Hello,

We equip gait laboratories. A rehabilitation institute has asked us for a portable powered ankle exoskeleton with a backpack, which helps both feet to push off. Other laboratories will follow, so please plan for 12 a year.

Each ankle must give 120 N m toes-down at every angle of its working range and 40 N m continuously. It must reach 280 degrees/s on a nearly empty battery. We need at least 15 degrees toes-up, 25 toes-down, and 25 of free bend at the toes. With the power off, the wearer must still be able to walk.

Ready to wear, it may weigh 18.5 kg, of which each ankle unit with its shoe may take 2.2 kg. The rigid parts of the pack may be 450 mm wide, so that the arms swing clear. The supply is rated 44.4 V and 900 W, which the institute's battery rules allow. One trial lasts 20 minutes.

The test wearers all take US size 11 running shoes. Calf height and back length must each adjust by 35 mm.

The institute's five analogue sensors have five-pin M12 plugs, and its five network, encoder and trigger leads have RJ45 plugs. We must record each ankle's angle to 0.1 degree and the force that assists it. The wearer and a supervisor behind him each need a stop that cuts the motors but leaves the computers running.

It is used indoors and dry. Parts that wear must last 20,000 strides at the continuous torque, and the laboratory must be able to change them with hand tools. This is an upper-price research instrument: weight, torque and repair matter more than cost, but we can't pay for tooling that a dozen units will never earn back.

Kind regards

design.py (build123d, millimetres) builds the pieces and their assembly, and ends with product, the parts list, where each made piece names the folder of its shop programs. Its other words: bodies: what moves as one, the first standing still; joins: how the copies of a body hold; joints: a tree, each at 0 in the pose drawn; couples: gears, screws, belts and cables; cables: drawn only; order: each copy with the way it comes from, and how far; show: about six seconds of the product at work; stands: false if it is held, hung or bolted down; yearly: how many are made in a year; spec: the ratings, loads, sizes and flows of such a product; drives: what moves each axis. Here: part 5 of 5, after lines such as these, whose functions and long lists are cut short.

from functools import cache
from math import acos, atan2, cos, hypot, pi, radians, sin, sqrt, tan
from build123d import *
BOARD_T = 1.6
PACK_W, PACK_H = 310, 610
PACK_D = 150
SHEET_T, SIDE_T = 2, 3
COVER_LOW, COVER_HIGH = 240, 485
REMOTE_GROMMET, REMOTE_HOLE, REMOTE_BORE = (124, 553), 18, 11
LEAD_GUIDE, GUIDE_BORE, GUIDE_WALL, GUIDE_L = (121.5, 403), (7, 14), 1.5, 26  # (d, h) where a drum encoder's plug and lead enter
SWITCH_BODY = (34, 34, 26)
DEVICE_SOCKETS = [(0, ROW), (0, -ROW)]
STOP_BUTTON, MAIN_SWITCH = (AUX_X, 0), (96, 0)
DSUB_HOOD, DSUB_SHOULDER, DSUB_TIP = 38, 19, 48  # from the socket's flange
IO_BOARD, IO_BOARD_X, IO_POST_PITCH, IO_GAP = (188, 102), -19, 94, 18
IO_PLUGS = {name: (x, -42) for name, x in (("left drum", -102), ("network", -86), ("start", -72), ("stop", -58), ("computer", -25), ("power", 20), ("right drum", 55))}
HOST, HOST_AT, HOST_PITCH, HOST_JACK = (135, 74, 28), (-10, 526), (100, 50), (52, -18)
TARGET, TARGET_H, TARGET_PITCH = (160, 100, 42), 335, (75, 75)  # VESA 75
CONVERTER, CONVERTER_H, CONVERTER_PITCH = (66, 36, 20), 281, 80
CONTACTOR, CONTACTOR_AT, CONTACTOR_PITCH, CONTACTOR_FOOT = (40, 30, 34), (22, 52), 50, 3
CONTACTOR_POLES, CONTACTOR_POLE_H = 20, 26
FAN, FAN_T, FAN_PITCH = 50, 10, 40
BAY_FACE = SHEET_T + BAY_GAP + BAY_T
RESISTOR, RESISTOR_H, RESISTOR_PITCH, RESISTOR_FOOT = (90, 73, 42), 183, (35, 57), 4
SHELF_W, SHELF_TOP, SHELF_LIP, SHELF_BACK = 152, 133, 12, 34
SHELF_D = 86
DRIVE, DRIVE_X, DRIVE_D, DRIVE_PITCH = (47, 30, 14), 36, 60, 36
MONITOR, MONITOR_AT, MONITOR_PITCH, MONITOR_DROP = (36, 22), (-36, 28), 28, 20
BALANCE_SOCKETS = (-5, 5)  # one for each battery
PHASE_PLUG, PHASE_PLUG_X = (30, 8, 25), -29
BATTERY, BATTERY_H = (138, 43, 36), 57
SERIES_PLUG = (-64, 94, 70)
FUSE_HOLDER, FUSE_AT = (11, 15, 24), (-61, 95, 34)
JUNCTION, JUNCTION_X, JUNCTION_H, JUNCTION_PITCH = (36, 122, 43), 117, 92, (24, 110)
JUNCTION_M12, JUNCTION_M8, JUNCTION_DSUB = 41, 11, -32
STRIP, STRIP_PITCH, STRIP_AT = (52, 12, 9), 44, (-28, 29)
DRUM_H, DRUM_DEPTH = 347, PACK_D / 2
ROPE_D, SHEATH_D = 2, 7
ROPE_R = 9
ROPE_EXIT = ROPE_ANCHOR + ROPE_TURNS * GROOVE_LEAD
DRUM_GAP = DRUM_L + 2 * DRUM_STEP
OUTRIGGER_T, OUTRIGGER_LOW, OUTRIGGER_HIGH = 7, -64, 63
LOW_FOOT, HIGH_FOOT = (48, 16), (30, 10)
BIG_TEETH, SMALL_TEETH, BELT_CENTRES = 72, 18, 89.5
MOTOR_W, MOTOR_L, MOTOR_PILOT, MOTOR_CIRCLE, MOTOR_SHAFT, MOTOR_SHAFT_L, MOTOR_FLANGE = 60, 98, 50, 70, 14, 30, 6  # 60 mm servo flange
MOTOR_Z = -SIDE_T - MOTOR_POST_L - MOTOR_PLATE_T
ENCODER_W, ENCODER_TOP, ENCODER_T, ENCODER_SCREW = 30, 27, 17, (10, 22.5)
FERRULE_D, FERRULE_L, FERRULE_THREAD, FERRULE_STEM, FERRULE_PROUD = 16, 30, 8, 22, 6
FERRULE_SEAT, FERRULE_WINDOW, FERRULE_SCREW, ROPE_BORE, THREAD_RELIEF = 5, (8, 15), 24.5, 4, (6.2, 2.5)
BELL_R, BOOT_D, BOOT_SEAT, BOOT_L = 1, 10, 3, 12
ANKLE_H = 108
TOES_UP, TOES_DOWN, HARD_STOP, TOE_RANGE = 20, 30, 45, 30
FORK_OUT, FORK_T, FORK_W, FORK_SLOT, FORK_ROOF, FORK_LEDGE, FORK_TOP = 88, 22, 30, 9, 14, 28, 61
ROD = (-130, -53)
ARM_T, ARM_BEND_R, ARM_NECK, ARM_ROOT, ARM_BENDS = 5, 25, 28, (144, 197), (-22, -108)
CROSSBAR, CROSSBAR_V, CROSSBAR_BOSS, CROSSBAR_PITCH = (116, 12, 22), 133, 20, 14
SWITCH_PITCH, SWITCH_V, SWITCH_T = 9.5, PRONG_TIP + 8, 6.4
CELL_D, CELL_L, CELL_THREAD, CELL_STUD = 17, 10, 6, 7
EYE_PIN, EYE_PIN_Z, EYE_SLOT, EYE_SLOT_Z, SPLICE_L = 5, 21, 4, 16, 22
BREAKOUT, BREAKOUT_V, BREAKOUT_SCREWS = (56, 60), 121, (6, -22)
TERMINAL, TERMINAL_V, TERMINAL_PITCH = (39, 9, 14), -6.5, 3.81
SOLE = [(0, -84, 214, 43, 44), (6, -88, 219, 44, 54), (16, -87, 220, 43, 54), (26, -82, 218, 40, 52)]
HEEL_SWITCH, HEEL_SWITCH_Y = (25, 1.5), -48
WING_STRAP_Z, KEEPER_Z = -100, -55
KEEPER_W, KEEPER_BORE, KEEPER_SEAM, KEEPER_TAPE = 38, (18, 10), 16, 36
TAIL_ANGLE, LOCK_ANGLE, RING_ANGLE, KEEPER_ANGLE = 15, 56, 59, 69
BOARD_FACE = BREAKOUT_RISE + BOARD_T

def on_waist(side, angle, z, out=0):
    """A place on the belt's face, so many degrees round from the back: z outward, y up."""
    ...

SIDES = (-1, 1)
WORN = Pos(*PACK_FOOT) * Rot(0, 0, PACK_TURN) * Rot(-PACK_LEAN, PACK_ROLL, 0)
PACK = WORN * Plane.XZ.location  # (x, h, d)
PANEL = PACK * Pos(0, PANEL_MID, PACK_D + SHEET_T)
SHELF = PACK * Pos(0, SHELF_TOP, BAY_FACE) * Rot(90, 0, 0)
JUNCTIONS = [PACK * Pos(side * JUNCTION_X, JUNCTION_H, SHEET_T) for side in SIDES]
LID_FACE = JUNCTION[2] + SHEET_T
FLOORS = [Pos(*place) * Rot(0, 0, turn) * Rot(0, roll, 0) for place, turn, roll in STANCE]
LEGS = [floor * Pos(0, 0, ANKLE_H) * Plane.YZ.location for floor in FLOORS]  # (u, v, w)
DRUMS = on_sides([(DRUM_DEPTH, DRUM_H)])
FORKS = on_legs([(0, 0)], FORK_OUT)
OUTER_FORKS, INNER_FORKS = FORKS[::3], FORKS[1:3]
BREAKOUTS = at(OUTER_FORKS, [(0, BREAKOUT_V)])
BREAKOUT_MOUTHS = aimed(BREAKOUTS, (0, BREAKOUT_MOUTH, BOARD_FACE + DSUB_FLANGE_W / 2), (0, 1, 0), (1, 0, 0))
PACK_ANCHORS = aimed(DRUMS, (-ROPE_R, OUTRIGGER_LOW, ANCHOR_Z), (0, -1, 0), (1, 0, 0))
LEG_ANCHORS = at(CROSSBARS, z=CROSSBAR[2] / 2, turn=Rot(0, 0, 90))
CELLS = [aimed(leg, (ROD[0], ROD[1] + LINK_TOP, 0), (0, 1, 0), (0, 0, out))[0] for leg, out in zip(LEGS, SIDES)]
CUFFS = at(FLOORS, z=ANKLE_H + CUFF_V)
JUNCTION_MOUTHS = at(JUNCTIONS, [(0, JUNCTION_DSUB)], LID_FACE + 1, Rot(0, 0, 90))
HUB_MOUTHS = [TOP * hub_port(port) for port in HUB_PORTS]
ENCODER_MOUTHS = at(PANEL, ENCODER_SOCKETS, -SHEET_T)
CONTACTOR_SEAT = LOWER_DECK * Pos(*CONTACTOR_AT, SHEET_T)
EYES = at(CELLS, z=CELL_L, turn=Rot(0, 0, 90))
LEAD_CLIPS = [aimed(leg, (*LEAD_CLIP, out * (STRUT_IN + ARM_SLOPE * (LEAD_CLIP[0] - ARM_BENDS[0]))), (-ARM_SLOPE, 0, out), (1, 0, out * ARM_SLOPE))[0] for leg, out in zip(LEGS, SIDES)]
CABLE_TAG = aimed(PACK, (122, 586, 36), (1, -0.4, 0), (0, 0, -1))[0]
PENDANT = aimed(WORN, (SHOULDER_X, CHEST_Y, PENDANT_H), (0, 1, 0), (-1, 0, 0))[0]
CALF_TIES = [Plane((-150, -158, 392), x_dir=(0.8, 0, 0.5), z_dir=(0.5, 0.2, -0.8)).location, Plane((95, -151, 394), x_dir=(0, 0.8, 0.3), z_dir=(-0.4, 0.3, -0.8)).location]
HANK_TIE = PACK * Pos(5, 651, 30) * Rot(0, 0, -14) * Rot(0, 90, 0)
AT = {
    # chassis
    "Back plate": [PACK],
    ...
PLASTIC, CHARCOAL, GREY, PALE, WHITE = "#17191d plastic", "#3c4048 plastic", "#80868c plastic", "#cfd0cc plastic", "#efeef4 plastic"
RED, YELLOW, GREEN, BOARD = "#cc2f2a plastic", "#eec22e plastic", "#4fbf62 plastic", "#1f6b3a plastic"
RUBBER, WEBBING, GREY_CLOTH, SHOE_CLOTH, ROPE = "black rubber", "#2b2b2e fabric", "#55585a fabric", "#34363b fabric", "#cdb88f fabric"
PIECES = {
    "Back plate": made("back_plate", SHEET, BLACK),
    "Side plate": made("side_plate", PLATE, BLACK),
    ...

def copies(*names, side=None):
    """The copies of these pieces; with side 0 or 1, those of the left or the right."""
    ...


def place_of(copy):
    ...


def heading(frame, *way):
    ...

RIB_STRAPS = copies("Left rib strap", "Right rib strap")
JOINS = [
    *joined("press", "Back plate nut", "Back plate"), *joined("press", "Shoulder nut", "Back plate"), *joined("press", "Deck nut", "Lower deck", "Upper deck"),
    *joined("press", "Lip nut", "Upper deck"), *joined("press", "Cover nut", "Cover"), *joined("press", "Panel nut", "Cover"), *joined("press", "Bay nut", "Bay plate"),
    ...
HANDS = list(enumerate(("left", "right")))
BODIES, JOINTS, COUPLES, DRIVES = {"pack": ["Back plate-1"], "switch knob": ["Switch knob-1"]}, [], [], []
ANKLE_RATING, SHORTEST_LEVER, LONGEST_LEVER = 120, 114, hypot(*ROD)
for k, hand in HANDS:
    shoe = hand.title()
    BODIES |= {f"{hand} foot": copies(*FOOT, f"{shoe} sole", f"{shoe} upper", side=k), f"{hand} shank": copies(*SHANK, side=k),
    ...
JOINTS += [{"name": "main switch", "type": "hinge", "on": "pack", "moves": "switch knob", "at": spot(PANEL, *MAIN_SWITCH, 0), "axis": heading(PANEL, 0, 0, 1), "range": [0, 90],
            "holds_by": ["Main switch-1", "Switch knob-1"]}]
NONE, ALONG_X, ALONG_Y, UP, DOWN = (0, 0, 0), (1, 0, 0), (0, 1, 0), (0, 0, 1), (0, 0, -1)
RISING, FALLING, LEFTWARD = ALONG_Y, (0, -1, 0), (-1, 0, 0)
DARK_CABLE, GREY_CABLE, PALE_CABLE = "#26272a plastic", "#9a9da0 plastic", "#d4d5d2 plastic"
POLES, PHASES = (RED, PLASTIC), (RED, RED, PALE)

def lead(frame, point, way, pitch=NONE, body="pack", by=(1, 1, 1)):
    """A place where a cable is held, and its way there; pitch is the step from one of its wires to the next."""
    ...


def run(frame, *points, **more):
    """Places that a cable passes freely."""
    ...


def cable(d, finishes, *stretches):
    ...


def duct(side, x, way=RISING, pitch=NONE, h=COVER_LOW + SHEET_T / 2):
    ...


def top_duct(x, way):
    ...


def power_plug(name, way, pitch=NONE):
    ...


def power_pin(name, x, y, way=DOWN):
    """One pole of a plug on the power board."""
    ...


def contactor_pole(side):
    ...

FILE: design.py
def io_plug(name):
    return lead(AT["IO board"][0], (*IO_PLUGS[name], 0), UP)


def drive_terminal(x, way, pitch=NONE):
    return lead(PACK, (x, SHELF_TOP + DRIVE[2], BAY_FACE + DRIVE_D - DRIVE[1] / 2 + 3.5), way, pitch)


def motor_socket(side, d, pitch=NONE):
    return lead(PACK, (side * (PACK_W / 2 + MOTOR_Z + 16 - MOTOR_L), DRUM_H + BELT_CENTRES - MOTOR_W / 2 - 10, DRUM_DEPTH + d), RISING, pitch)


def through(piece, length, pitch, x=0, k=0, body="pack"):
    """Straight through a plug or a tie."""
    return [stop for end in SIDES for stop in lead(AT[piece][k] if isinstance(piece, str) else piece, (x, 0, end * length / 2), (0, 0, length), (pitch, 0, 0), body)]


def battery_lead(k, h, d, way):
    return lead(AT["Battery"][k], (-BATTERY[0] / 2, h, BATTERY[2] / 2 + d), way)


def fuse_end(end):
    return lead(AT["Main fuse"][0], (0, 0, end * FUSE_HOLDER[2] / 2), UP)


def battery_top(x):
    return lead(PACK, (SERIES_PLUG[0] + x, BATTERY_H + BATTERY[1] / 2, SERIES_PLUG[2]), RISING)

def leg_cables(k, hand, sheath_hangs, sheath_ends, signal_hangs, signal_loop):
    side, shank, foot = SIDES[k], f"{hand} shank", f"{hand} foot"
    across, outward = {"by": (side, 1, 1)}, {"by": (1, 1, side)}
    keeper = lambda x: [stop for end in (1, -1) for stop in lead(WORN * on_waist(side, KEEPER_ANGLE, KEEPER_Z, KEEPER_BORE[1] / 2 + 0.5), (side * x, end * KEEPER_W / 2, 0), FALLING)]
    terminal = lambda end, way, pitch=NONE: lead(LEGS[k], (end * (BREAKOUT[0] / 2 + 0.5), BREAKOUT_V + TERMINAL_V + TERMINAL_PITCH * (way - 4.5), FORK_OUT + BOARD_FACE + 5), (-end, 0, 0), pitch, shank, **outward)
    seat, mouth = FERRULE_PROUD + FERRULE_SEAT, FERRULE_PROUD + FERRULE_L + BOOT_L
    sheath = (lead(PACK_ANCHORS[k], (0, 0, seat), UP) + lead(PACK_ANCHORS[k], (0, 0, mouth), UP) + run(PACK, (166, 150, 70), (167, 57, 29), (181, 8, -35), **across) + keeper(4.2)
              + run(Location(), *sheath_hangs) + through(CALF_TIES[k], 18, 0, 3.8, body=shank) + run(Location(), *sheath_ends, body=shank)
              + lead(LEG_ANCHORS[k], (0, 0, mouth), DOWN, body=shank) + lead(LEG_ANCHORS[k], (0, 0, seat), DOWN, body=shank))
    below = lead(LEG_ANCHORS[k], (0, 0, FERRULE_PROUD - FERRULE_STEM), DOWN, body=shank)
    box = JUNCTIONS[k]
    return [
        *cable(SHEATH_D, "#4a4b4e plastic", sheath),
        *cable(ROPE_D, ROPE, lead(DRUMS[k], (-ROPE_R, 0, ROPE_EXIT), FALLING, body=f"{hand} drum"), lead(PACK_ANCHORS[k], (0, 0, -LOW_FOOT[1]), UP), sheath, below),
        *cable(ROPE_D, ROPE, below, lead(EYES[k], (0, 0, EYE_PIN_Z + SPLICE_L), DOWN, body=f"{hand} link")),
        *cable(7, PALE_CABLE, lead(JUNCTION_MOUTHS[k], (0, 0, DSUB_TIP), UP), run(PACK, (120, 48, 122), (128, 16, 128), (146, -14, 92), (164, -11, 9), (176, -7, -43), **across), keeper(-4.2),
               run(Location(), *signal_hangs), through(CALF_TIES[k], 18, 0, -3.8, body=shank), run(Location(), *signal_loop, body=shank), lead(BREAKOUT_MOUTHS[k], (0, 0, DSUB_TIP), DOWN, body=shank)),
        # on the leg: load cell, ankle encoder, heel switch, limit switch
        *cable(2, PALE, lead(CELLS[k], (CELL_D / 2 + 4, 0, CELL_L / 2), ALONG_X, body=f"{hand} link"),
               run(LEGS[k], (-126, -36, 45), (-108, -38, 72), (-70, -37, 84), (-40, -28, 87), (-26, -8, 88), body=foot, **outward),
               run(LEGS[k], (-24, 25, 92), (-29, 65, 96), (-40, 89, 104), body=shank, **outward), terminal(-1, 1)),
        *cable(3, "#58b58c plastic", lead(OUTER_FORKS[k], (0, ENCODER_TOP + 7, 8), RISING, body=shank), run(LEGS[k], (8, 56, 101), (34, 76, 106), (44, 97, 107), body=shank, **outward), terminal(1, 3)),
        *cable(1.2, "#e08a3c plastic", lead(LEGS[k], (HEEL_SWITCH_Y, SOLE[-1][0] - ANKLE_H, 10), (0, 0.3, 1), body=foot, **outward),
               run(LEGS[k], (-46, -75, 26), (-42, -50, 30), (-36, -14, 23), (-32, -4, 35), (-27, -6, 56), body=foot, **outward),
               run(LEGS[k], (-21, 22, 72), (-22, 62, 90), (-36, 100, 102), body=shank, **outward), terminal(-1, 4)),
        *cable(1.2, (WHITE, WHITE), lead(LEGS[k], (ROD[0], SWITCH_V + 13, CROSSBAR[0] / 2 + ARM_T + SWITCH_T / 2), RISING, (16, 0, 0), shank, **outward),
               run(LEGS[k], (-121, 108, 67), (-113, 136, 67), (-80, 151, 72), pitch=(1, -1, 0), body=shank, **outward),
               [stop for end in SIDES for stop in lead(LEAD_CLIPS[k], (4 * end, 0, 2), ALONG_X, (0, -1.4 * side, 0), shank)],
               run(LEGS[k], (-27, 154, 86), (-36, 140, 98), (-40, 127, 105), pitch=(-0.7, -1.3, 0), body=shank, **outward), terminal(-1, 8.5, (0, -TERMINAL_PITCH, 0))),
        # in the junction box
        *cable(3, GREY_CABLE, lead(box, (0, JUNCTION_M12, JUNCTION[2] - IO_GAP), DOWN), run(box, (0, 28, 9), (1, -22, 11)), lead(box, (0, JUNCTION_DSUB - 8, LID_FACE - 9), UP)),
        *cable(2, DARK_CABLE, lead(box, (0, JUNCTION_M8, JUNCTION[2] - IO_GAP), DOWN), run(box, (0, 5, 16), (0, -17, 20)), lead(box, (0, JUNCTION_DSUB + 8, LID_FACE - 9), UP)),
        *cable(1.4, GREY_CABLE, lead(box, (0, STRIP_AT[0], LID_FACE - 9), DOWN), lead(box, (-7, *STRIP_AT), LEFTWARD, **across), lead(box, (-JUNCTION[0] / 2, *STRIP_AT), LEFTWARD, **across)),
    ]


def drum_encoder_cable(k, *inside):
    across = {"by": (SIDES[k], 1, 1)}
    return cable(3, GREY_CABLE, lead(DRUMS[k], (0, ENCODER_TOP + 7, DRUM_GAP + OUTRIGGER_T + 8), RISING), run(PACK, (190, 406, 82), (180, 413, 104), (171, 405, 119), **across),
                 *[lead(PACK, (PACK_W / 2 - depth, LEAD_GUIDE[1], LEAD_GUIDE[0]), LEFTWARD, **across) for depth in (0, GUIDE_L)], run(PACK, *inside), io_plug(HANDS[k][1] + " drum"))


def pendant_cable(x, name, *inside):
    return cable(3.5, "#5c6470 plastic", lead(PENDANT, (-x, 30, 10), RISING), run(WORN * Pos(x, 0, 0), (86, 254, 362), (90, 191, 442), (100, 110, 471), (116, 50, 510), (123, 26, 546)),
                 lead(PACK, (REMOTE_GROMMET[0] + x, REMOTE_GROMMET[1], SHEET_T / 2), UP), run(PACK * Pos(x, 0, 0), (111, 556, 41), (82, 526, 46), (94, 500, 33)), top_duct(x - 2, FALLING),
                 run(PACK, *inside), io_plug(name))


PANEL_PLUG_TIP, SMALL_PLUG_TIP = 44.5, LID_FACE + 45
ANGLED_PLUG_TIP = (0, JUNCTION_M12 + 22, LID_FACE + 32)
RESISTOR_STUD = (RESISTOR[0] / 2 + 18, RESISTOR_H, BAY_FACE + 23)
PHASE_PLUG_D = BAY_FACE + SHELF_D - 1 - PHASE_PLUG[1] / 2

# Rails
#   44.4 V, 20 A rated and 40 A peak: outer battery > series plug > inner battery > 30 A main fuse, at the string's plus end > battery plug > power board > main switch > contactor > bus plug > both servo drives
#   24 V 3 A: main switch > 3 A fuse > the cell monitor's cut-off switch > converter > power board > real-time computer, host, fan, I/O board, stop loop, the drives' logic
#   5 V 1 A: regulator on the I/O board > drum encoders, and through junction boxes and leg cables > both breakout boards
# Drivers and inputs
# each motor: its servo drive (25 A rated, 50 A peak), by three phases and a feedback cable
#   braking resistor: chopper on the power board, behind a 7.5 A fuse; fan: 24 V on the power board; the motors have no brakes, a slack rope lets the ankle go
#   drum encoders: I/O board; load cell, ankle encoder, heel and limit switch: breakout board > leg cable > junction box > connector panel > I/O board
#   each ankle encoder's index is set at 0 degrees and homes the ankle as the wearer rocks through it; the drum is then zeroed where the load cell feels the rope
#   each force signal has a live zero, 1.0 V on a slack rope and 3.6 V at the greatest pull; under 0.4 V or over 4.2 V a lead is broken, and the computer stops its watchdog pulses
#   cell monitor: each battery's balance lead has an isolated, fused input of its own, so no tap bridges the series plug or the main fuse
#   it warns through an input of the right drive, then cuts the 24 V and so drops the contactor, which leaves no load on the battery
# Stop loop, 24 V, normally closed
#   resistor's thermal switch > stop button > pendant > left limit switch > right limit switch; it goes out by each M12 lead and back by each encoder lead, so a loose plug opens it too
#   left and right carry it on different pins: M12 5 and 7, leg cable 15 and 14, M8 7 and 8, D-sub 9 5 and 6. Each junction box links only its own side's, so any exchange of leads leaves the loop open
#   a second channel switches the relays' 0 V side: watchdog > second contact of the stop button > second contact of the pendant
# the pendant's start button pulls in two relays that each hold themselves
#   one precharges the bus, and the contactor closes through both at 90 % of the battery's voltage; the other feeds the drives' safe-torque-off inputs, by a lead and a plug of their own with no other 24 V in them
#   diodes keep either output from feeding the relays from behind. An open channel drops both; the computer is told, compares the drives' state, and only the start button brings power back
#   plugs of the power board that fit each other's sockets carry the same 24 V and 0 V; thermal switch, torque off, coil and the monitor's 44 V each have a type of their own
# Both sheaths are cut to 1.27 m, which leaves slack in the longest stride; they and their signal cables bow backward, clear of handrails
# The leads to the connector panel and the cover have loops, so that these are plugged 100 mm clear of the pack
# The cores of each lead are drawn as one cable, and the small plugs on the boards are left out
CABLES = [
    *leg_cables(0, "left", [(-204, -126, 970), (-222, -161, 928), (-239, -229, 861), (-240, -282, 795), (-227, -304, 717), (-204, -279, 626), (-180, -227, 533), (-162, -176, 443)], [(-134, -140, 338)],
                [(-206, -138, 967), (-213, -168, 928), (-223, -227, 860), (-219, -285, 769), (-197, -294, 695), (-175, -270, 625), (-178, -216, 531), (-178, -175, 446)],
                [(-120, -155, 360), (-96, -134, 390), (-127, -114, 430), (-184, -105, 427), (-235, -75, 405), (-265, -37, 352)]),
    *leg_cables(1, "right", [(181, -120, 963), (198, -154, 921), (215, -222, 853), (215, -275, 787), (199, -297, 710), (171, -273, 620), (139, -222, 530), (112, -172, 442)], [(86, -131, 339)],
                [(182, -131, 962), (192, -164, 926), (209, -231, 861), (209, -286, 793), (195, -310, 710), (169, -285, 615), (138, -233, 524), (112, -181, 437)],
                [(65, -143, 362), (48, -113, 391), (83, -102, 431), (140, -108, 430), (198, -93, 409), (238, -65, 357)]),
    # connector panel to the junction boxes
    *cable(7, PALE_CABLE, lead(PANEL, (*DEVICE_SOCKETS[0], PANEL_PLUG_TIP), UP), run(PACK, (-3, 410, 225), (-12, 382, 232), (-38, 332, 211), (-73, 265, 178), (-103, 205, 120)), lead(JUNCTIONS[0], ANGLED_PLUG_TIP, FALLING)),
    *cable(7, PALE_CABLE, lead(PANEL, (*DEVICE_SOCKETS[1], PANEL_PLUG_TIP), UP), run(PACK, (9, 381, 223), (25, 355, 228), (47, 292, 195), (72, 230, 163), (104, 194, 104)), lead(JUNCTIONS[1], ANGLED_PLUG_TIP, FALLING)),
    *cable(3.5, DARK_CABLE, lead(ENCODER_MOUTHS[0], (0, 0, DSUB_TIP), UP),
           run(PACK, (19, 430, 214), (-9, 432, 207), (-20, 400, 196), (-31, 336, 178), (-55, 254, 161), (-100, 216, 140), (-143, 188, 118), (-145, 120, 100), (-145, 55, 90), (-146, 46, 114), (-144, 72, 126), (-132, 100, 118)),
           lead(JUNCTIONS[0], (0, JUNCTION_M8, SMALL_PLUG_TIP), DOWN)),
    *cable(3.5, DARK_CABLE, lead(ENCODER_MOUTHS[1], (0, 0, DSUB_TIP), UP),
           run(PACK, (40, 382, 214), (67, 338, 190), (108, 279, 166), (121, 232, 155), (126, 176, 128), (142, 110, 102), (147, 46, 84), (134, 20, 98), (131, 48, 132), (116, 92, 120)),
           lead(JUNCTIONS[1], (0, JUNCTION_M8, SMALL_PLUG_TIP), DOWN)),
    # batteries to the power board
    *cable(3.5, RED, lead(PACK, (FUSE_AT[0], BATTERY_H + BATTERY[1] / 2, FUSE_AT[2]), RISING), fuse_end(-1)),
    *cable(3.5, RED, fuse_end(1), run(PACK, (-61, 119, 46), (-73, 119, 72), (-100, 137, 76), (-101, 151, 67)), through("Battery plug", 43, 0, 5)),
    *cable(3.5, DARK_CABLE, through("Battery plug", 43, 0, 5),
           run(PACK, (-14, 146, 30), (54, 143, 37), (86, 186, 24)), duct(1, -8.5), run(PACK, (87, 273, 42), (68, 276, 72)), power_pin("battery", 0, -3.6)),
    *cable(3.5, PLASTIC, battery_top(-3), through("Series plug", 16, 0, -3), run(PACK, (-77, 114, 68), (-103, 125, 67), (-104, 139, 64)), through("Battery plug", 43, 0, -5),
           run(PACK, (-20, 142, 24), (56, 140, 29), (91, 184, 22)), duct(1, -4), run(PACK, (95, 264, 42), (72, 270, 64)), power_pin("battery", 0, 3.6)),
    *cable(3.5, RED, battery_top(3), through("Series plug", 16, 0, 3), run(PACK, (-65, 113, 61), (-82, 104, 48), (-86, 74, 28)), battery_lead(0, 8, -6, ALONG_X)),
    *cable(1.6, GREY_CABLE, battery_lead(0, 15, -4, LEFTWARD), run(PACK, (-79, 84, 37), (-62, 88, 46), (-43, 91, 37)), lead(AT["Cell monitor"][0], (0, BALANCE_SOCKETS[0], 9), DOWN)),
    *cable(1.6, GREY_CABLE, battery_lead(1, 15, -14, LEFTWARD), run(PACK, (-82, 85, 54), (-59, 90, 51), (-41, 91, 46)), lead(AT["Cell monitor"][0], (0, BALANCE_SOCKETS[1], 9), DOWN)),
    *cable(5, GREY_CABLE, lead(AT["Cell monitor"][0], (MONITOR[0] / 2, -6, BOARD_T), ALONG_X), run(PACK, (20, 99, 60), (66, 100, 86), (86, 122, 82), (90, 153, 59), (63, 167, 53)), drive_terminal(46, FALLING)),
    *cable(3, DARK_CABLE, lead(AT["Cell monitor"][0], (MONITOR[0] / 2, 2, 0), ALONG_X), run(PACK, (21, 119, 34), (70, 118, 30), (92, 150, 20), (106, 200, 22)), duct(1, 17),
           run(PACK, (104, 283, 59), (30, 296, 104), (-40, 286, 112)), power_plug("monitor", DOWN)),
    # power board to main switch, contactor, converter, resistor and drives
    *cable(4, (RED, RED), power_plug("switch", UP, (7.2, 0, 0)), run(PACK, (56, 296, 106), (80, 308, 70), (100, 332, 64), (102, 350, 100), (98, 368, 132), pitch=(6, 0, 0)),
           lead(PANEL, (MAIN_SWITCH[0], MAIN_SWITCH[1] - SWITCH_BODY[1] / 2, -SHEET_T - SWITCH_BODY[2] / 2), RISING, (14, 0, 0))),
    *cable(3.5, RED, contactor_pole(-1), run(PACK, (16, 274, 60), (26, 270, 71)), power_pin("contactor", 0, -3.6)),
    *cable(3.5, RED, contactor_pole(1), power_pin("contactor", 0, 3.6)),
    *cable(3, GREY_CABLE, lead(CONTACTOR_SEAT, (-CONTACTOR[0] / 2, -6, CONTACTOR_POLE_H), LEFTWARD), run(PACK, (-12, 270, 42)), power_plug("coil", DOWN)),
    *cable(4, DARK_CABLE, lead(AT["Converter"][0], (-CONVERTER[0] / 2, -10, 13), LEFTWARD), run(PACK, (-80, 294, 130), (-116, 290, 110), (-108, 284, 80), (-70, 280, 88)), power_plug("converter", DOWN)),
    *cable(2.5, PLASTIC, lead(PACK, RESISTOR_STUD, UP, by=(-1, 1, 1)), run(PACK, (-56, 184, 62), (-36, 186, 84)), through("Brake plug", 32, 0, -4), run(PACK, (1, 234, 67), (-36, 226, 51), (-88, 220, 26)), duct(-1, 2.5),
           run(PACK, (-87, 267, 36), (-66, 266, 66)), power_pin("brake", 0, -2.5)),
    *cable(2.5, PLASTIC, lead(PACK, RESISTOR_STUD, UP), run(PACK, (50, 190, 58), (-1, 183, 62), (-25, 182, 79)), through("Brake plug", 32, 0, 4), run(PACK, (7, 235, 69), (-36, 225, 47), (-88, 218, 21)), duct(-1, -1.5),
           run(PACK, (-92, 265, 35), (-67, 264, 61)), power_pin("brake", 0, 2.5)),
    *cable(2, DARK_CABLE, lead(PACK, (-RESISTOR[0] / 2, RESISTOR_H + 16, BAY_FACE + 8), LEFTWARD), run(PACK, (-70, 204, 16), (-81, 222, 17)), duct(-1, 19),
           run(PACK, (-74, 260, 38), (-60, 264, 52)), power_plug("thermal switch", DOWN)),
    *cable(3, POLES, power_plug("drives", UP, (7.2, 0, 0)), run(PACK, (56, 270, 56), (75, 266, 36), pitch=(2, 0, 3)), duct(1, -19, FALLING, (0, 0, 3.2)),
           run(PACK, (93, 197, 48), (103, 161, 71), pitch=(3, 0, 1.5)), run(PACK, (90, 152, 87), pitch=(0, -3.5, 1)), through("Bus plug", -48, -7.5), run(PACK, (13, 189, 80), (12, 176, 62), pitch=(3.4, 0, 0)), drive_terminal(19, FALLING, (5, 0, 0))),
    *cable(3, POLES, lead(PACK, (DRIVE_X - DRIVE[0] / 2, SHELF_TOP + 5, BAY_FACE + DRIVE_D), LEFTWARD, (0, 0, 5)), lead(PACK, (DRIVE[0] / 2 - DRIVE_X, SHELF_TOP + 5, BAY_FACE + DRIVE_D), LEFTWARD, (0, 0, 5))),
    # drives to the motors
    *cable(2.5, PHASES, lead(PACK, (PHASE_PLUG_X, SHELF_TOP + 10, BAY_FACE + DRIVE_D + DRIVE[1] / 2), UP, (10, 0, 0)), lead(PACK, (PHASE_PLUG_X, SHELF_TOP + 10, PHASE_PLUG_D), UP, (10, 0, 0))),
    *cable(2.5, PHASES, lead(PACK, (PHASE_PLUG_X, SHELF_TOP + 6 + PHASE_PLUG[2], PHASE_PLUG_D), RISING, (10, 0, 0)), run(PACK, (-15, 182, 99), (20, 182, 106), (46, 164, 72), (82, 191, 42), pitch=(1.5, -2.4, 0)),
           duct(1, 2.5, RISING, (2.7, 0, 0)), run(PACK, (86, 290, 50), (30, 336, 56), (-28, 372, 62), pitch=(2.2, 2.2, 0)), motor_socket(-1, -10, (3.5, 0, 0))),
    *cable(5, DARK_CABLE, drive_terminal(38, RISING), run(PACK, (52, 176, 64), (94, 208, 48)), duct(1, 11), run(PACK, (96, 300, 50), (46, 362, 66)), motor_socket(1, -10)),
    *cable(3.5, DARK_CABLE, drive_terminal(53, RISING), run(PACK, (67, 170, 58), (87, 208, 46)), duct(1, -13.5), run(PACK, (70, 296, 62), (44, 364, 84)), motor_socket(1, 10)),
    *cable(3.5, DARK_CABLE, drive_terminal(-44, RISING), run(PACK, (-62, 174, 58), (-90, 208, 42)), duct(-1, 9), run(PACK, (-89, 276, 28), (-78, 306, 58), (-44, 364, 84)), motor_socket(-1, 10)),
    # 24 V, data and stop loop
    *cable(4, DARK_CABLE, drive_terminal(-55, RISING), run(PACK, (-68, 170, 58), (-98, 206, 42)), duct(-1, -8), run(PACK, (-104, 280, 29), (-96, 300, 25)), lead(PACK, (-TARGET[0] / 2, TARGET_H - 30, 23), ALONG_X)),
    *cable(3, GREY_CABLE, lead(PACK, (DRIVE[0] / 2 - DRIVE_X, SHELF_TOP + 10, BAY_FACE + DRIVE_D), ALONG_X), lead(PACK, (DRIVE_X - DRIVE[0] / 2, SHELF_TOP + 10, BAY_FACE + DRIVE_D), ALONG_X)),
    *cable(2.5, DARK_CABLE, power_plug("logic", UP), run(PACK, (-54, 270, 50), (-79, 264, 34)), duct(-1, 14.5, FALLING), run(PACK, (-80, 208, 46), (-52, 164, 72), (-24, 155, 75)), through("Logic plug", 12, 0),
           run(PACK, (22, 158, 68)), drive_terminal(28, FALLING)),
    *cable(2.5, DARK_CABLE, lead(PACK, (DRIVE_X - DRIVE[0] / 2, SHELF_TOP + 10, BAY_FACE + DRIVE_D + 7), LEFTWARD), lead(PACK, (DRIVE[0] / 2 - DRIVE_X, SHELF_TOP + 10, BAY_FACE + DRIVE_D + 7), LEFTWARD)),
    *cable(2.5, DARK_CABLE, power_plug("torque off", UP), run(PACK, (-40, 280, 62), (-82, 286, 46), (-109, 268, 32)), duct(-1, -14, FALLING), run(PACK, (-104, 200, 44), (-66, 177, 66), (-38, 168, 62)), drive_terminal(-33, FALLING)),
    *cable(2.5, DARK_CABLE, lead(PACK, (DRIVE[0] / 2 - DRIVE_X, SHELF_TOP + 10, BAY_FACE + DRIVE_D - 7), ALONG_X), lead(PACK, (DRIVE_X - DRIVE[0] / 2, SHELF_TOP + 10, BAY_FACE + DRIVE_D - 7), ALONG_X)),
    *cable(3, DARK_CABLE, power_plug("computer", UP), run(PACK, (-46, 278, 100), (-56, 294, 68)), lead(PACK, (-60, TARGET_H - 36, SHEET_T + TARGET[2]), DOWN)),
    *cable(2, DARK_CABLE, power_plug("fan", UP), run(PACK, (-14, 320, 118), (-2, 400, 116), (0, 456, 120), (0, 476, 113)), lead(PACK, (0, COVER_HIGH - SHEET_T - FAN_T / 2, PACK_D / 2 + FAN / 2), DOWN)),
    *cable(3.5, DARK_CABLE, power_plug("host", UP), run(PACK, (4, 304, 102), (77, 356, 56), (96, 410, 30)), top_duct(-10, RISING), run(PACK, (95, 516, 41), (72, 508, 74), (49, 508, 68)), lead(AT["Host plug"][0], (0, 0, 22), DOWN)),
    *cable(5, GREY_CABLE, power_plug("panel", UP), run(PACK, (-4, 284, 100), (2, 300, 70), (14, 334, 68), (20, 362, 96)), io_plug("power")),
    *cable(7, GREY_CABLE, lead(PACK, (-56, TARGET_H + 20, SHEET_T + TARGET[2]), UP), run(PACK, (-75, 343, 81), (-70, 305, 94), (-40, 298, 96), (-17, 333, 93), (-22, 360, 106)), io_plug("computer")),
    *cable(4, GREY_CABLE, lead(PACK, (-72, TARGET_H + 36, SHEET_T + TARGET[2]), UP), run(PACK, (-93, 363, 67), (-107, 323, 70), (-100, 307, 93), (-92, 325, 108), (-86, 355, 109)), io_plug("network")),
    *drum_encoder_cable(0, (-116, 396, 112), (-116, 384, 80), (-118, 352, 64), (-116, 338, 90), (-106, 360, 110)),
    *drum_encoder_cable(1, (116, 395, 112), (104, 380, 84), (76, 350, 78), (56, 342, 96), (55, 362, 114)),
    *pendant_cable(-2, "stop", (97, 410, 36), (70, 382, 70), (20, 348, 108), (-6, 316, 80), (-44, 326, 70), (-56, 356, 100)),
    *pendant_cable(2, "start", (102, 410, 36), (72, 376, 70), (24, 342, 108), (-6, 310, 78), (-52, 322, 104), (-70, 356, 108)),
    # host, hub and network, with their spare length coiled in the top bay
    *cable(4.5, PLASTIC, lead(HUB_MOUTHS[2], (0, 0, 50), UP),
           through(CABLE_TAG, 10, 0), run(PACK, (140, 575, 42), (134, 558, 54), (110, 555, 54), (76, 553, 53), (33, 554, 55), (29, 524, 60), (81, 507, 47), (98, 532, 62), (72, 554, 62), (55, 538, 38), (94, 510, 22)), top_duct(7, FALLING),
           run(PACK, (104, 420, 23), (100, 372, 23)), lead(PACK, (TARGET[0] / 2, TARGET_H + 25, 23), LEFTWARD)),
    *cable(2.5, GREY_CABLE, lead(HUB_MOUTHS[1], (0, 0, 30), UP), run(PACK, (-36, 522, 42), (-22, 504, 44)), lead(PACK, (-12, HOST_AT[1] - 28, SHEET_T + HOST[2]), DOWN)),
    *cable(2.5, "#5c6470 plastic", lead(HUB_MOUTHS[0], (0, 0, 30), UP), run(PACK, (-42, 647, 30), (-22, 653, 30)), through(HANK_TIE * Pos(0, -3), 14, 0), run(PACK, (41, 633, 16), (51, 635, 31), (38, 644, 41)),
           through(HANK_TIE * Pos(-3, 1.5), -14, 0), run(PACK, (-32, 662, 47), (-42, 663, 32), (-28, 660, 20)), through(HANK_TIE * Pos(3, 1.5), 14, 0), run(PACK, (44, 640, 20), (58, 616, 14), (62, 583, 16)),
           lead(PACK, (HOST_AT[0] + 62, HOST_AT[1] + HOST[1] / 2, 14), FALLING)),
]

def put(*names, side=None, way=UP, travel=60, **more):
    """Steps that bring each copy in along its own way; copies that come the same way share a step."""
    steps = []
    for name in names:
        ways = {}
        for copy in copies(name, side=side):
            ways.setdefault(tuple(round(v, 4) for v in heading(place_of(copy), *way)), []).append(copy)
        steps += [{"put": batch, "from": heading(place_of(batch[0]), *way), "travel": travel, **more} for batch in ways.values()]
    return steps


def unit(*names, side=None, way=UP, travel=60):
    """The parts of bought units, each unit in one step."""
    return [{"put": list(parts), "from": heading(place_of(parts[0]), *way), "travel": travel} for parts in zip(*(copies(name, side=side) for name in names))]


def first(*names, side=None):
    return [{"put": copies(*names, side=side)}]


def laid(how, *names, side=None):
    return [{"put": [copy], "in_place": how} for copy in copies(*names, side=side)]


def built(name, steps, frame, way=UP, travel=200):
    """Built aside, then brought in along a way of that frame."""
    return [{"group": name, "steps": steps}, {"put": [f"@{name}"], "from": heading(frame, *way), "travel": travel}]


def actuator(k, hand):
    ferrule = first("Pack ferrule", side=k) + put("Pack ferrule nut", side=k, way=DOWN) + put("Pack ferrule screw", "Pack boot", side=k)
    outrigger = first("Outrigger", side=k) + unit("Outrigger bearing race", "Outrigger bearing ring", side=k, way=DOWN) + built(f"{hand} pack ferrule", ferrule, PACK_ANCHORS[k])
    block = first("Bearing block", side=k) + unit("Block bearing race", "Block bearing ring", side=k)
    motor = first("Motor case", "Motor rotor", side=k) + put("Motor plate", side=k) + put("Motor screw", side=k, travel=120) + put("Motor pulley", "Pulley set screw", side=k)
    return [*first("Side plate", side=k), *put("Outrigger dowel", "Lead guide", side=k), *built(f"{hand} block", block, DRUMS[k], DOWN), *put("Block screw", "Drum shaft", side=k),
            *laid("wound", "Rope coil", side=k), *put("Rope guard", "Guard screw", side=k), *built(f"{hand} outrigger", outrigger, DRUMS[k]), *put("Outrigger screw", side=k),
            *unit("Drum encoder", "Drum encoder disc", side=k), *put("Drum encoder screw", "Drum disc screw", side=k), *put("Pulley ring", side=k, way=DOWN), *put("Key", side=k, travel=120),
            *put("Drum pulley", side=k, way=DOWN), *put("Pulley washer", "Pulley screw", side=k), *put("Motor post", side=k, way=DOWN), *put("Post screw", side=k),
            *built(f"{hand} motor", motor, DRUMS[k], DOWN), *laid("wound", "Belt", side=k), *put("Tension washer", "Tension screw", side=k, travel=140)]


def junction(k, hand):
    lid = [*first("Junction lid", side=k), *put("Junction socket", "Small socket", side=k, way=DOWN), *put("Junction nut", "Small socket nut", "Leg socket", "Lid jack post", "Leg socket nut", side=k)]
    return [*first("Junction box", side=k), *put("Terminal strip", "Strip screw", side=k), *built(f"{hand} junction lid", lid, PACK)]


def share(k, side, *names):
    """The copies on one side of one leg."""
    return [copy for name in names for copy in copies(name, side=k)[side * len(AT[name]) // 4:(side + 1) * len(AT[name]) // 4]]


def pivot(k, side):
    """One side of a leg frame. Its axle goes in with the inner bearing and spacer on it, so the lever stands between two spacers."""
    n, axle = 2 * k + side + 1, f"{'Encoder' if side == k else 'Inner'} axle-{k + 1}"
    bearing = lambda m, way: unit(f"Ankle bearing race-{m}", f"Ankle bearing ring-{m}", way=way)
    shaft = first(axle) + bearing(2 * n, DOWN) + put(f"Axle spacer-{2 * n}", way=DOWN)
    toe_strut = first(f"Toe strut-{n}") + put(f"Toe bush-{n}")
    outward, here = (0, 0, SIDES[side]), lambda *names: put(*share(k, side, *names))
    return [*first(f"Fork-{n}"), *put(f"Lever-{n}", way=(0, -1, 0), travel=120), *built(f"axle {n}", shaft, FORKS[n - 1], DOWN), *put(f"Axle spacer-{2 * n - 1}"), *bearing(2 * n - 1, UP),
            *put(f"Axle shim-{n}"), *put(f"Axle clip-{n}", way=(-1, 0, 0)), *put(f"Axle set screw-{n}"), *put(f"Strut-{n}", way=outward), *here("Tang screw", "Spur dowel", "Toe strut dowel", "Arm dowel"),
            *put(f"Heel spur-{n}"), *built(f"toe strut {n}", toe_strut, LEGS[k], outward), *here("Spur screw", "Toe strut screw", "Rope thimble", "Thimble screw"),
            *put(f"{('Left', 'Right')[side]} arm-{k + 1}", way=(0, 0, -SIDES[side])), *here("Arm washer", "Arm screw", "Crossbar dowel")]

def leg(k, hand):
    shoe = [f"{hand.title()} {part}" for part in ("sole", "toe sole", "upper", "toe cap")]
    link = first("Rope link", side=k) + put("Link bush", "Load cell", "Rope eye", side=k)
    rod = first("Heel rod", side=k) + built(f"{hand} link", link, LEGS[k]) + put("Rod collar", side=k, travel=120)
    ferrule = first("Leg ferrule", side=k) + put("Leg ferrule nut", side=k, way=DOWN) + put("Leg ferrule screw", "Leg boot", side=k)
    shod = [*first(*shoe), *put("Heel switch", side=k, travel=120), *put("Heel saddle", "Toe plate", "Heel tread", "Toe tread", side=k, way=DOWN),
            *put("Toe lug", side=k, way=(0, 1, 0), travel=120), *put("Lug screw", side=k)]
    board = first("Breakout board", side=k) + put("Terminal block", side=k) + put("Breakout socket", side=k, way=(0, -1, 0)) + put("Breakout jack post", side=k)
    shin = first("Shin strap", side=k) + put("Shin yoke", "Shin pad", side=k, way=(-1, 0, 0), travel=120)
    fasten = lambda side, *names: put(*share(k, side, *names))
    return [*built(f"{hand} leg, left half", pivot(k, 0), LEGS[k], DOWN), *built(f"{hand} heel rod", rod, LEGS[k]), *fasten(0, "Rod washer", "Rod screw"),
            *put("Crossbar", side=k, way=(1, 0, 0), travel=200), *fasten(0, "Crossbar screw"), *built(f"{hand} shoe", shod, LEGS[k]), *fasten(0, "Toe pin"),
            *built(f"{hand} leg, right half", pivot(k, 1), LEGS[k]), *fasten(1, "Rod washer", "Rod screw", "Crossbar screw", "Toe pin"),
            *built(f"{hand} leg ferrule", ferrule, LEG_ANCHORS[k]), *laid("threaded", "Heel rope", side=k),
            *put("Rope splice", side=k, travel=40), *put("Clevis pin", side=k, travel=30), *put("Pin clip", side=k, way=(-1, 0, 0), travel=20),
            *put("Limit switch", side=k, way=(0, 0, SIDES[k])), *put("Switch screw", "Lead clip", side=k),
            *unit("Ankle encoder", "Ankle encoder disc", side=k), *put("Ankle disc screw", "Encoder cover", "Ankle encoder screw", "Breakout base", side=k),
            *built(f"{hand} breakout board", board, BREAKOUTS[k]), *put("Breakout lid", "Breakout screw", side=k), *put("Leg plug", "Leg thumbscrew", side=k, travel=200),
            *put("Calf strap", side=k, travel=120), *built(f"{hand} shin strap", shin, CUFFS[k], travel=120), *put("Shin flap", side=k, way=(0, 0, -SIDES[k]), travel=120),
            *put("Nut plate", side=k, way=(0, -1, 0), travel=120), *put("Cuff washer", "Cuff screw", side=k)]


SHELF_STEPS = [*first("Drive shelf"), *put("Servo drive", "Drive screw", "Monitor post"), *put("Monitor screw-1", "Monitor screw-2", "Cell monitor", "Monitor screw-3", "Monitor screw-4"),
               *built("drive hood", first("Drive hood") + put("Hood insert", "Phase plug"), SHELF, DOWN), *put("Hood screw")]
BAY_STEPS = [*first("Bay plate"), *put("Bay nut", "Braking resistor", "Resistor screw", "Battery pad", "Footman loop", "Loop screw", "Battery cradle"), *built("drive shelf", SHELF_STEPS, PACK), *put("Shelf screw", travel=120)]
LOWER_STEPS = [*first("Lower deck"), *put(*copies("Deck nut", side=0), travel=20), *put("Contactor nut"), *put("Power standoff", way=DOWN),
               *put("Deck grommet-1", "Deck grommet-2", "Contactor", "Contactor screw", "Power board", "Power board screw")]
UPPER_STEPS = [*first("Upper deck"), *put(*copies("Deck nut", side=1), "Lip nut", travel=20), *put("Deck grommet-3", "Fan", "Fan screw", "Fan nut")]
COVER_STEPS = [*first("Cover"), *put("Cover nut", travel=20), *put("Panel nut", "Converter", "Converter screw", "Converter nut")]
PANEL_STEPS = [*first("IO board"), *unit("Signal socket", "Signal insert"), *put("Device socket", "Encoder socket", "Network socket", "Stop button", "IO post", *copies("IO screw", side=0)),
               *put("Connector panel", *copies("IO screw", side=1), "Panel jack post", "Button nut"), *put("Main switch", way=DOWN), *put("Socket nut", "Switch knob")]
BRACKET_STEPS = [*first("Top bracket"), *put("Bracket insert"), *put("Hub", way=DOWN), *put("USB plug", "USB adapter", "Radio stick")]
BELT_STEPS = [*first("Hip belt"), *put("Lumbar pad", way=(0, 1, 0)), *put("Tail strap", "Tail buckle", "Tail lock", "Belt lock", "Keeper ring", "Waist buckle"),
              *put("Stay", way=(0, 1, 0), travel=200), *put("Belt washer", "Belt bolt")]

ORDER = [
    *first("Back plate"), *put("Back plate nut", "Shoulder nut", "Remote grommet", travel=20),
    *put("Real-time computer", "Host computer", "Computer screw"), *built("top bracket", BRACKET_STEPS, PACK), *put("Bracket screw", "Host plug", "Bay spacer"),
    *built("bay", BAY_STEPS, PACK), *put("Bay screw", travel=160),
    *[step for k, hand in HANDS for step in built(f"{hand} junction", junction(k, hand), PACK)], *put("Junction washer", "Junction screw", travel=160),
    *put("Stay spacer"), *built("hip belt", BELT_STEPS, PACK, DOWN), *put("Stay bolt", "Stay nut", "Knob bolt", "Frame knob", "Cushion"),
    *put("Shoulder strap", way=(0, 1, 0)), *put("Clamp bar", "Shoulder bolt"), *laid("threaded", *RIB_STRAPS), *put("Rib lock", "Rib buckle", "Stop pendant", "Pendant screw"),
    *[step for k, hand in HANDS for step in built(f"{hand} actuator", actuator(k, hand), PACK)], *put("Side screw"),
    *built("lower deck", LOWER_STEPS, PACK), *built("upper deck", UPPER_STEPS, PACK), *put("Deck screw"),
    *built("cover", COVER_STEPS, PACK), *put("Cover screw", "Lip screw"), *built("connector panel", PANEL_STEPS, PACK), *put("Panel screw"),
    *[step for k, hand in HANDS for step in built(f"{hand} leg", leg(k, hand), FLOORS[k], (0, 1, 0))],
    *put("Battery-1", "Battery mat", "Battery-2", travel=160), *laid("threaded", "Cinch strap"),
    *put("Device plug", "Encoder plug", "Encoder thumbscrew", "Angled plug", "Small plug", "Pack plug", "Pack thumbscrew", travel=120),
    {"put": ["Battery plug-1"], "path": [[12 * v for v in heading(PACK, 0, 1, 0)], [160 * v for v in heading(PACK, 0, 0, 1)]]},
    *[{"put": copies(plug), "from": heading(PACK, 0, 0, 1), "travel": 160} for plug in ("Main fuse", "Series plug", "Logic plug", "Bus plug", "Brake plug")],
    *put("Keeper flap", travel=30), *laid("wound", "Hank tie", "Cable tag", "Calf tie"),  # the flaps close over the plugged leads
]


def stride(hand, other):
    """One leg rolls forward over its foot and pushes off, while the other settles."""
    pose = lambda leg, toe, ankle: {f"{leg} toe": toe, f"{leg} ankle": ankle, f"{leg} rope link": ankle}
    return [{"move": pose(hand, 0, -12) | pose(other, 0, 0), "seconds": 0.7}, {"move": pose(hand, TOE_RANGE - 2, 22), "seconds": 0.6}]


product = {
    "name": "Portable cable-driven ankle exoskeleton with backpack",
    "yearly": 12,
    "pieces": PIECES,
    "bodies": BODIES,
    "joins": JOINS,
    "joints": JOINTS,
    "couples": COUPLES,
    "drives": DRIVES,
    "cables": CABLES,
    "order": ORDER,
    "show": [*stride("left", "right"), *stride("right", "left"), *stride("left", "right"), *stride("right", "left"),
             {"move": {f"right {joint}": 0 for joint in ("toe", "ankle", "rope link")}, "seconds": 0.7}],
    "stands": False,  # it is worn: the wearer holds the harness and stands on the shoes
    "spec": {"grams": 15000, "volts": 44.4, "watts": 900, "loads": [{"joint": f"{hand} ankle", "newton_metres": ANKLE_RATING} for _, hand in HANDS]},
}
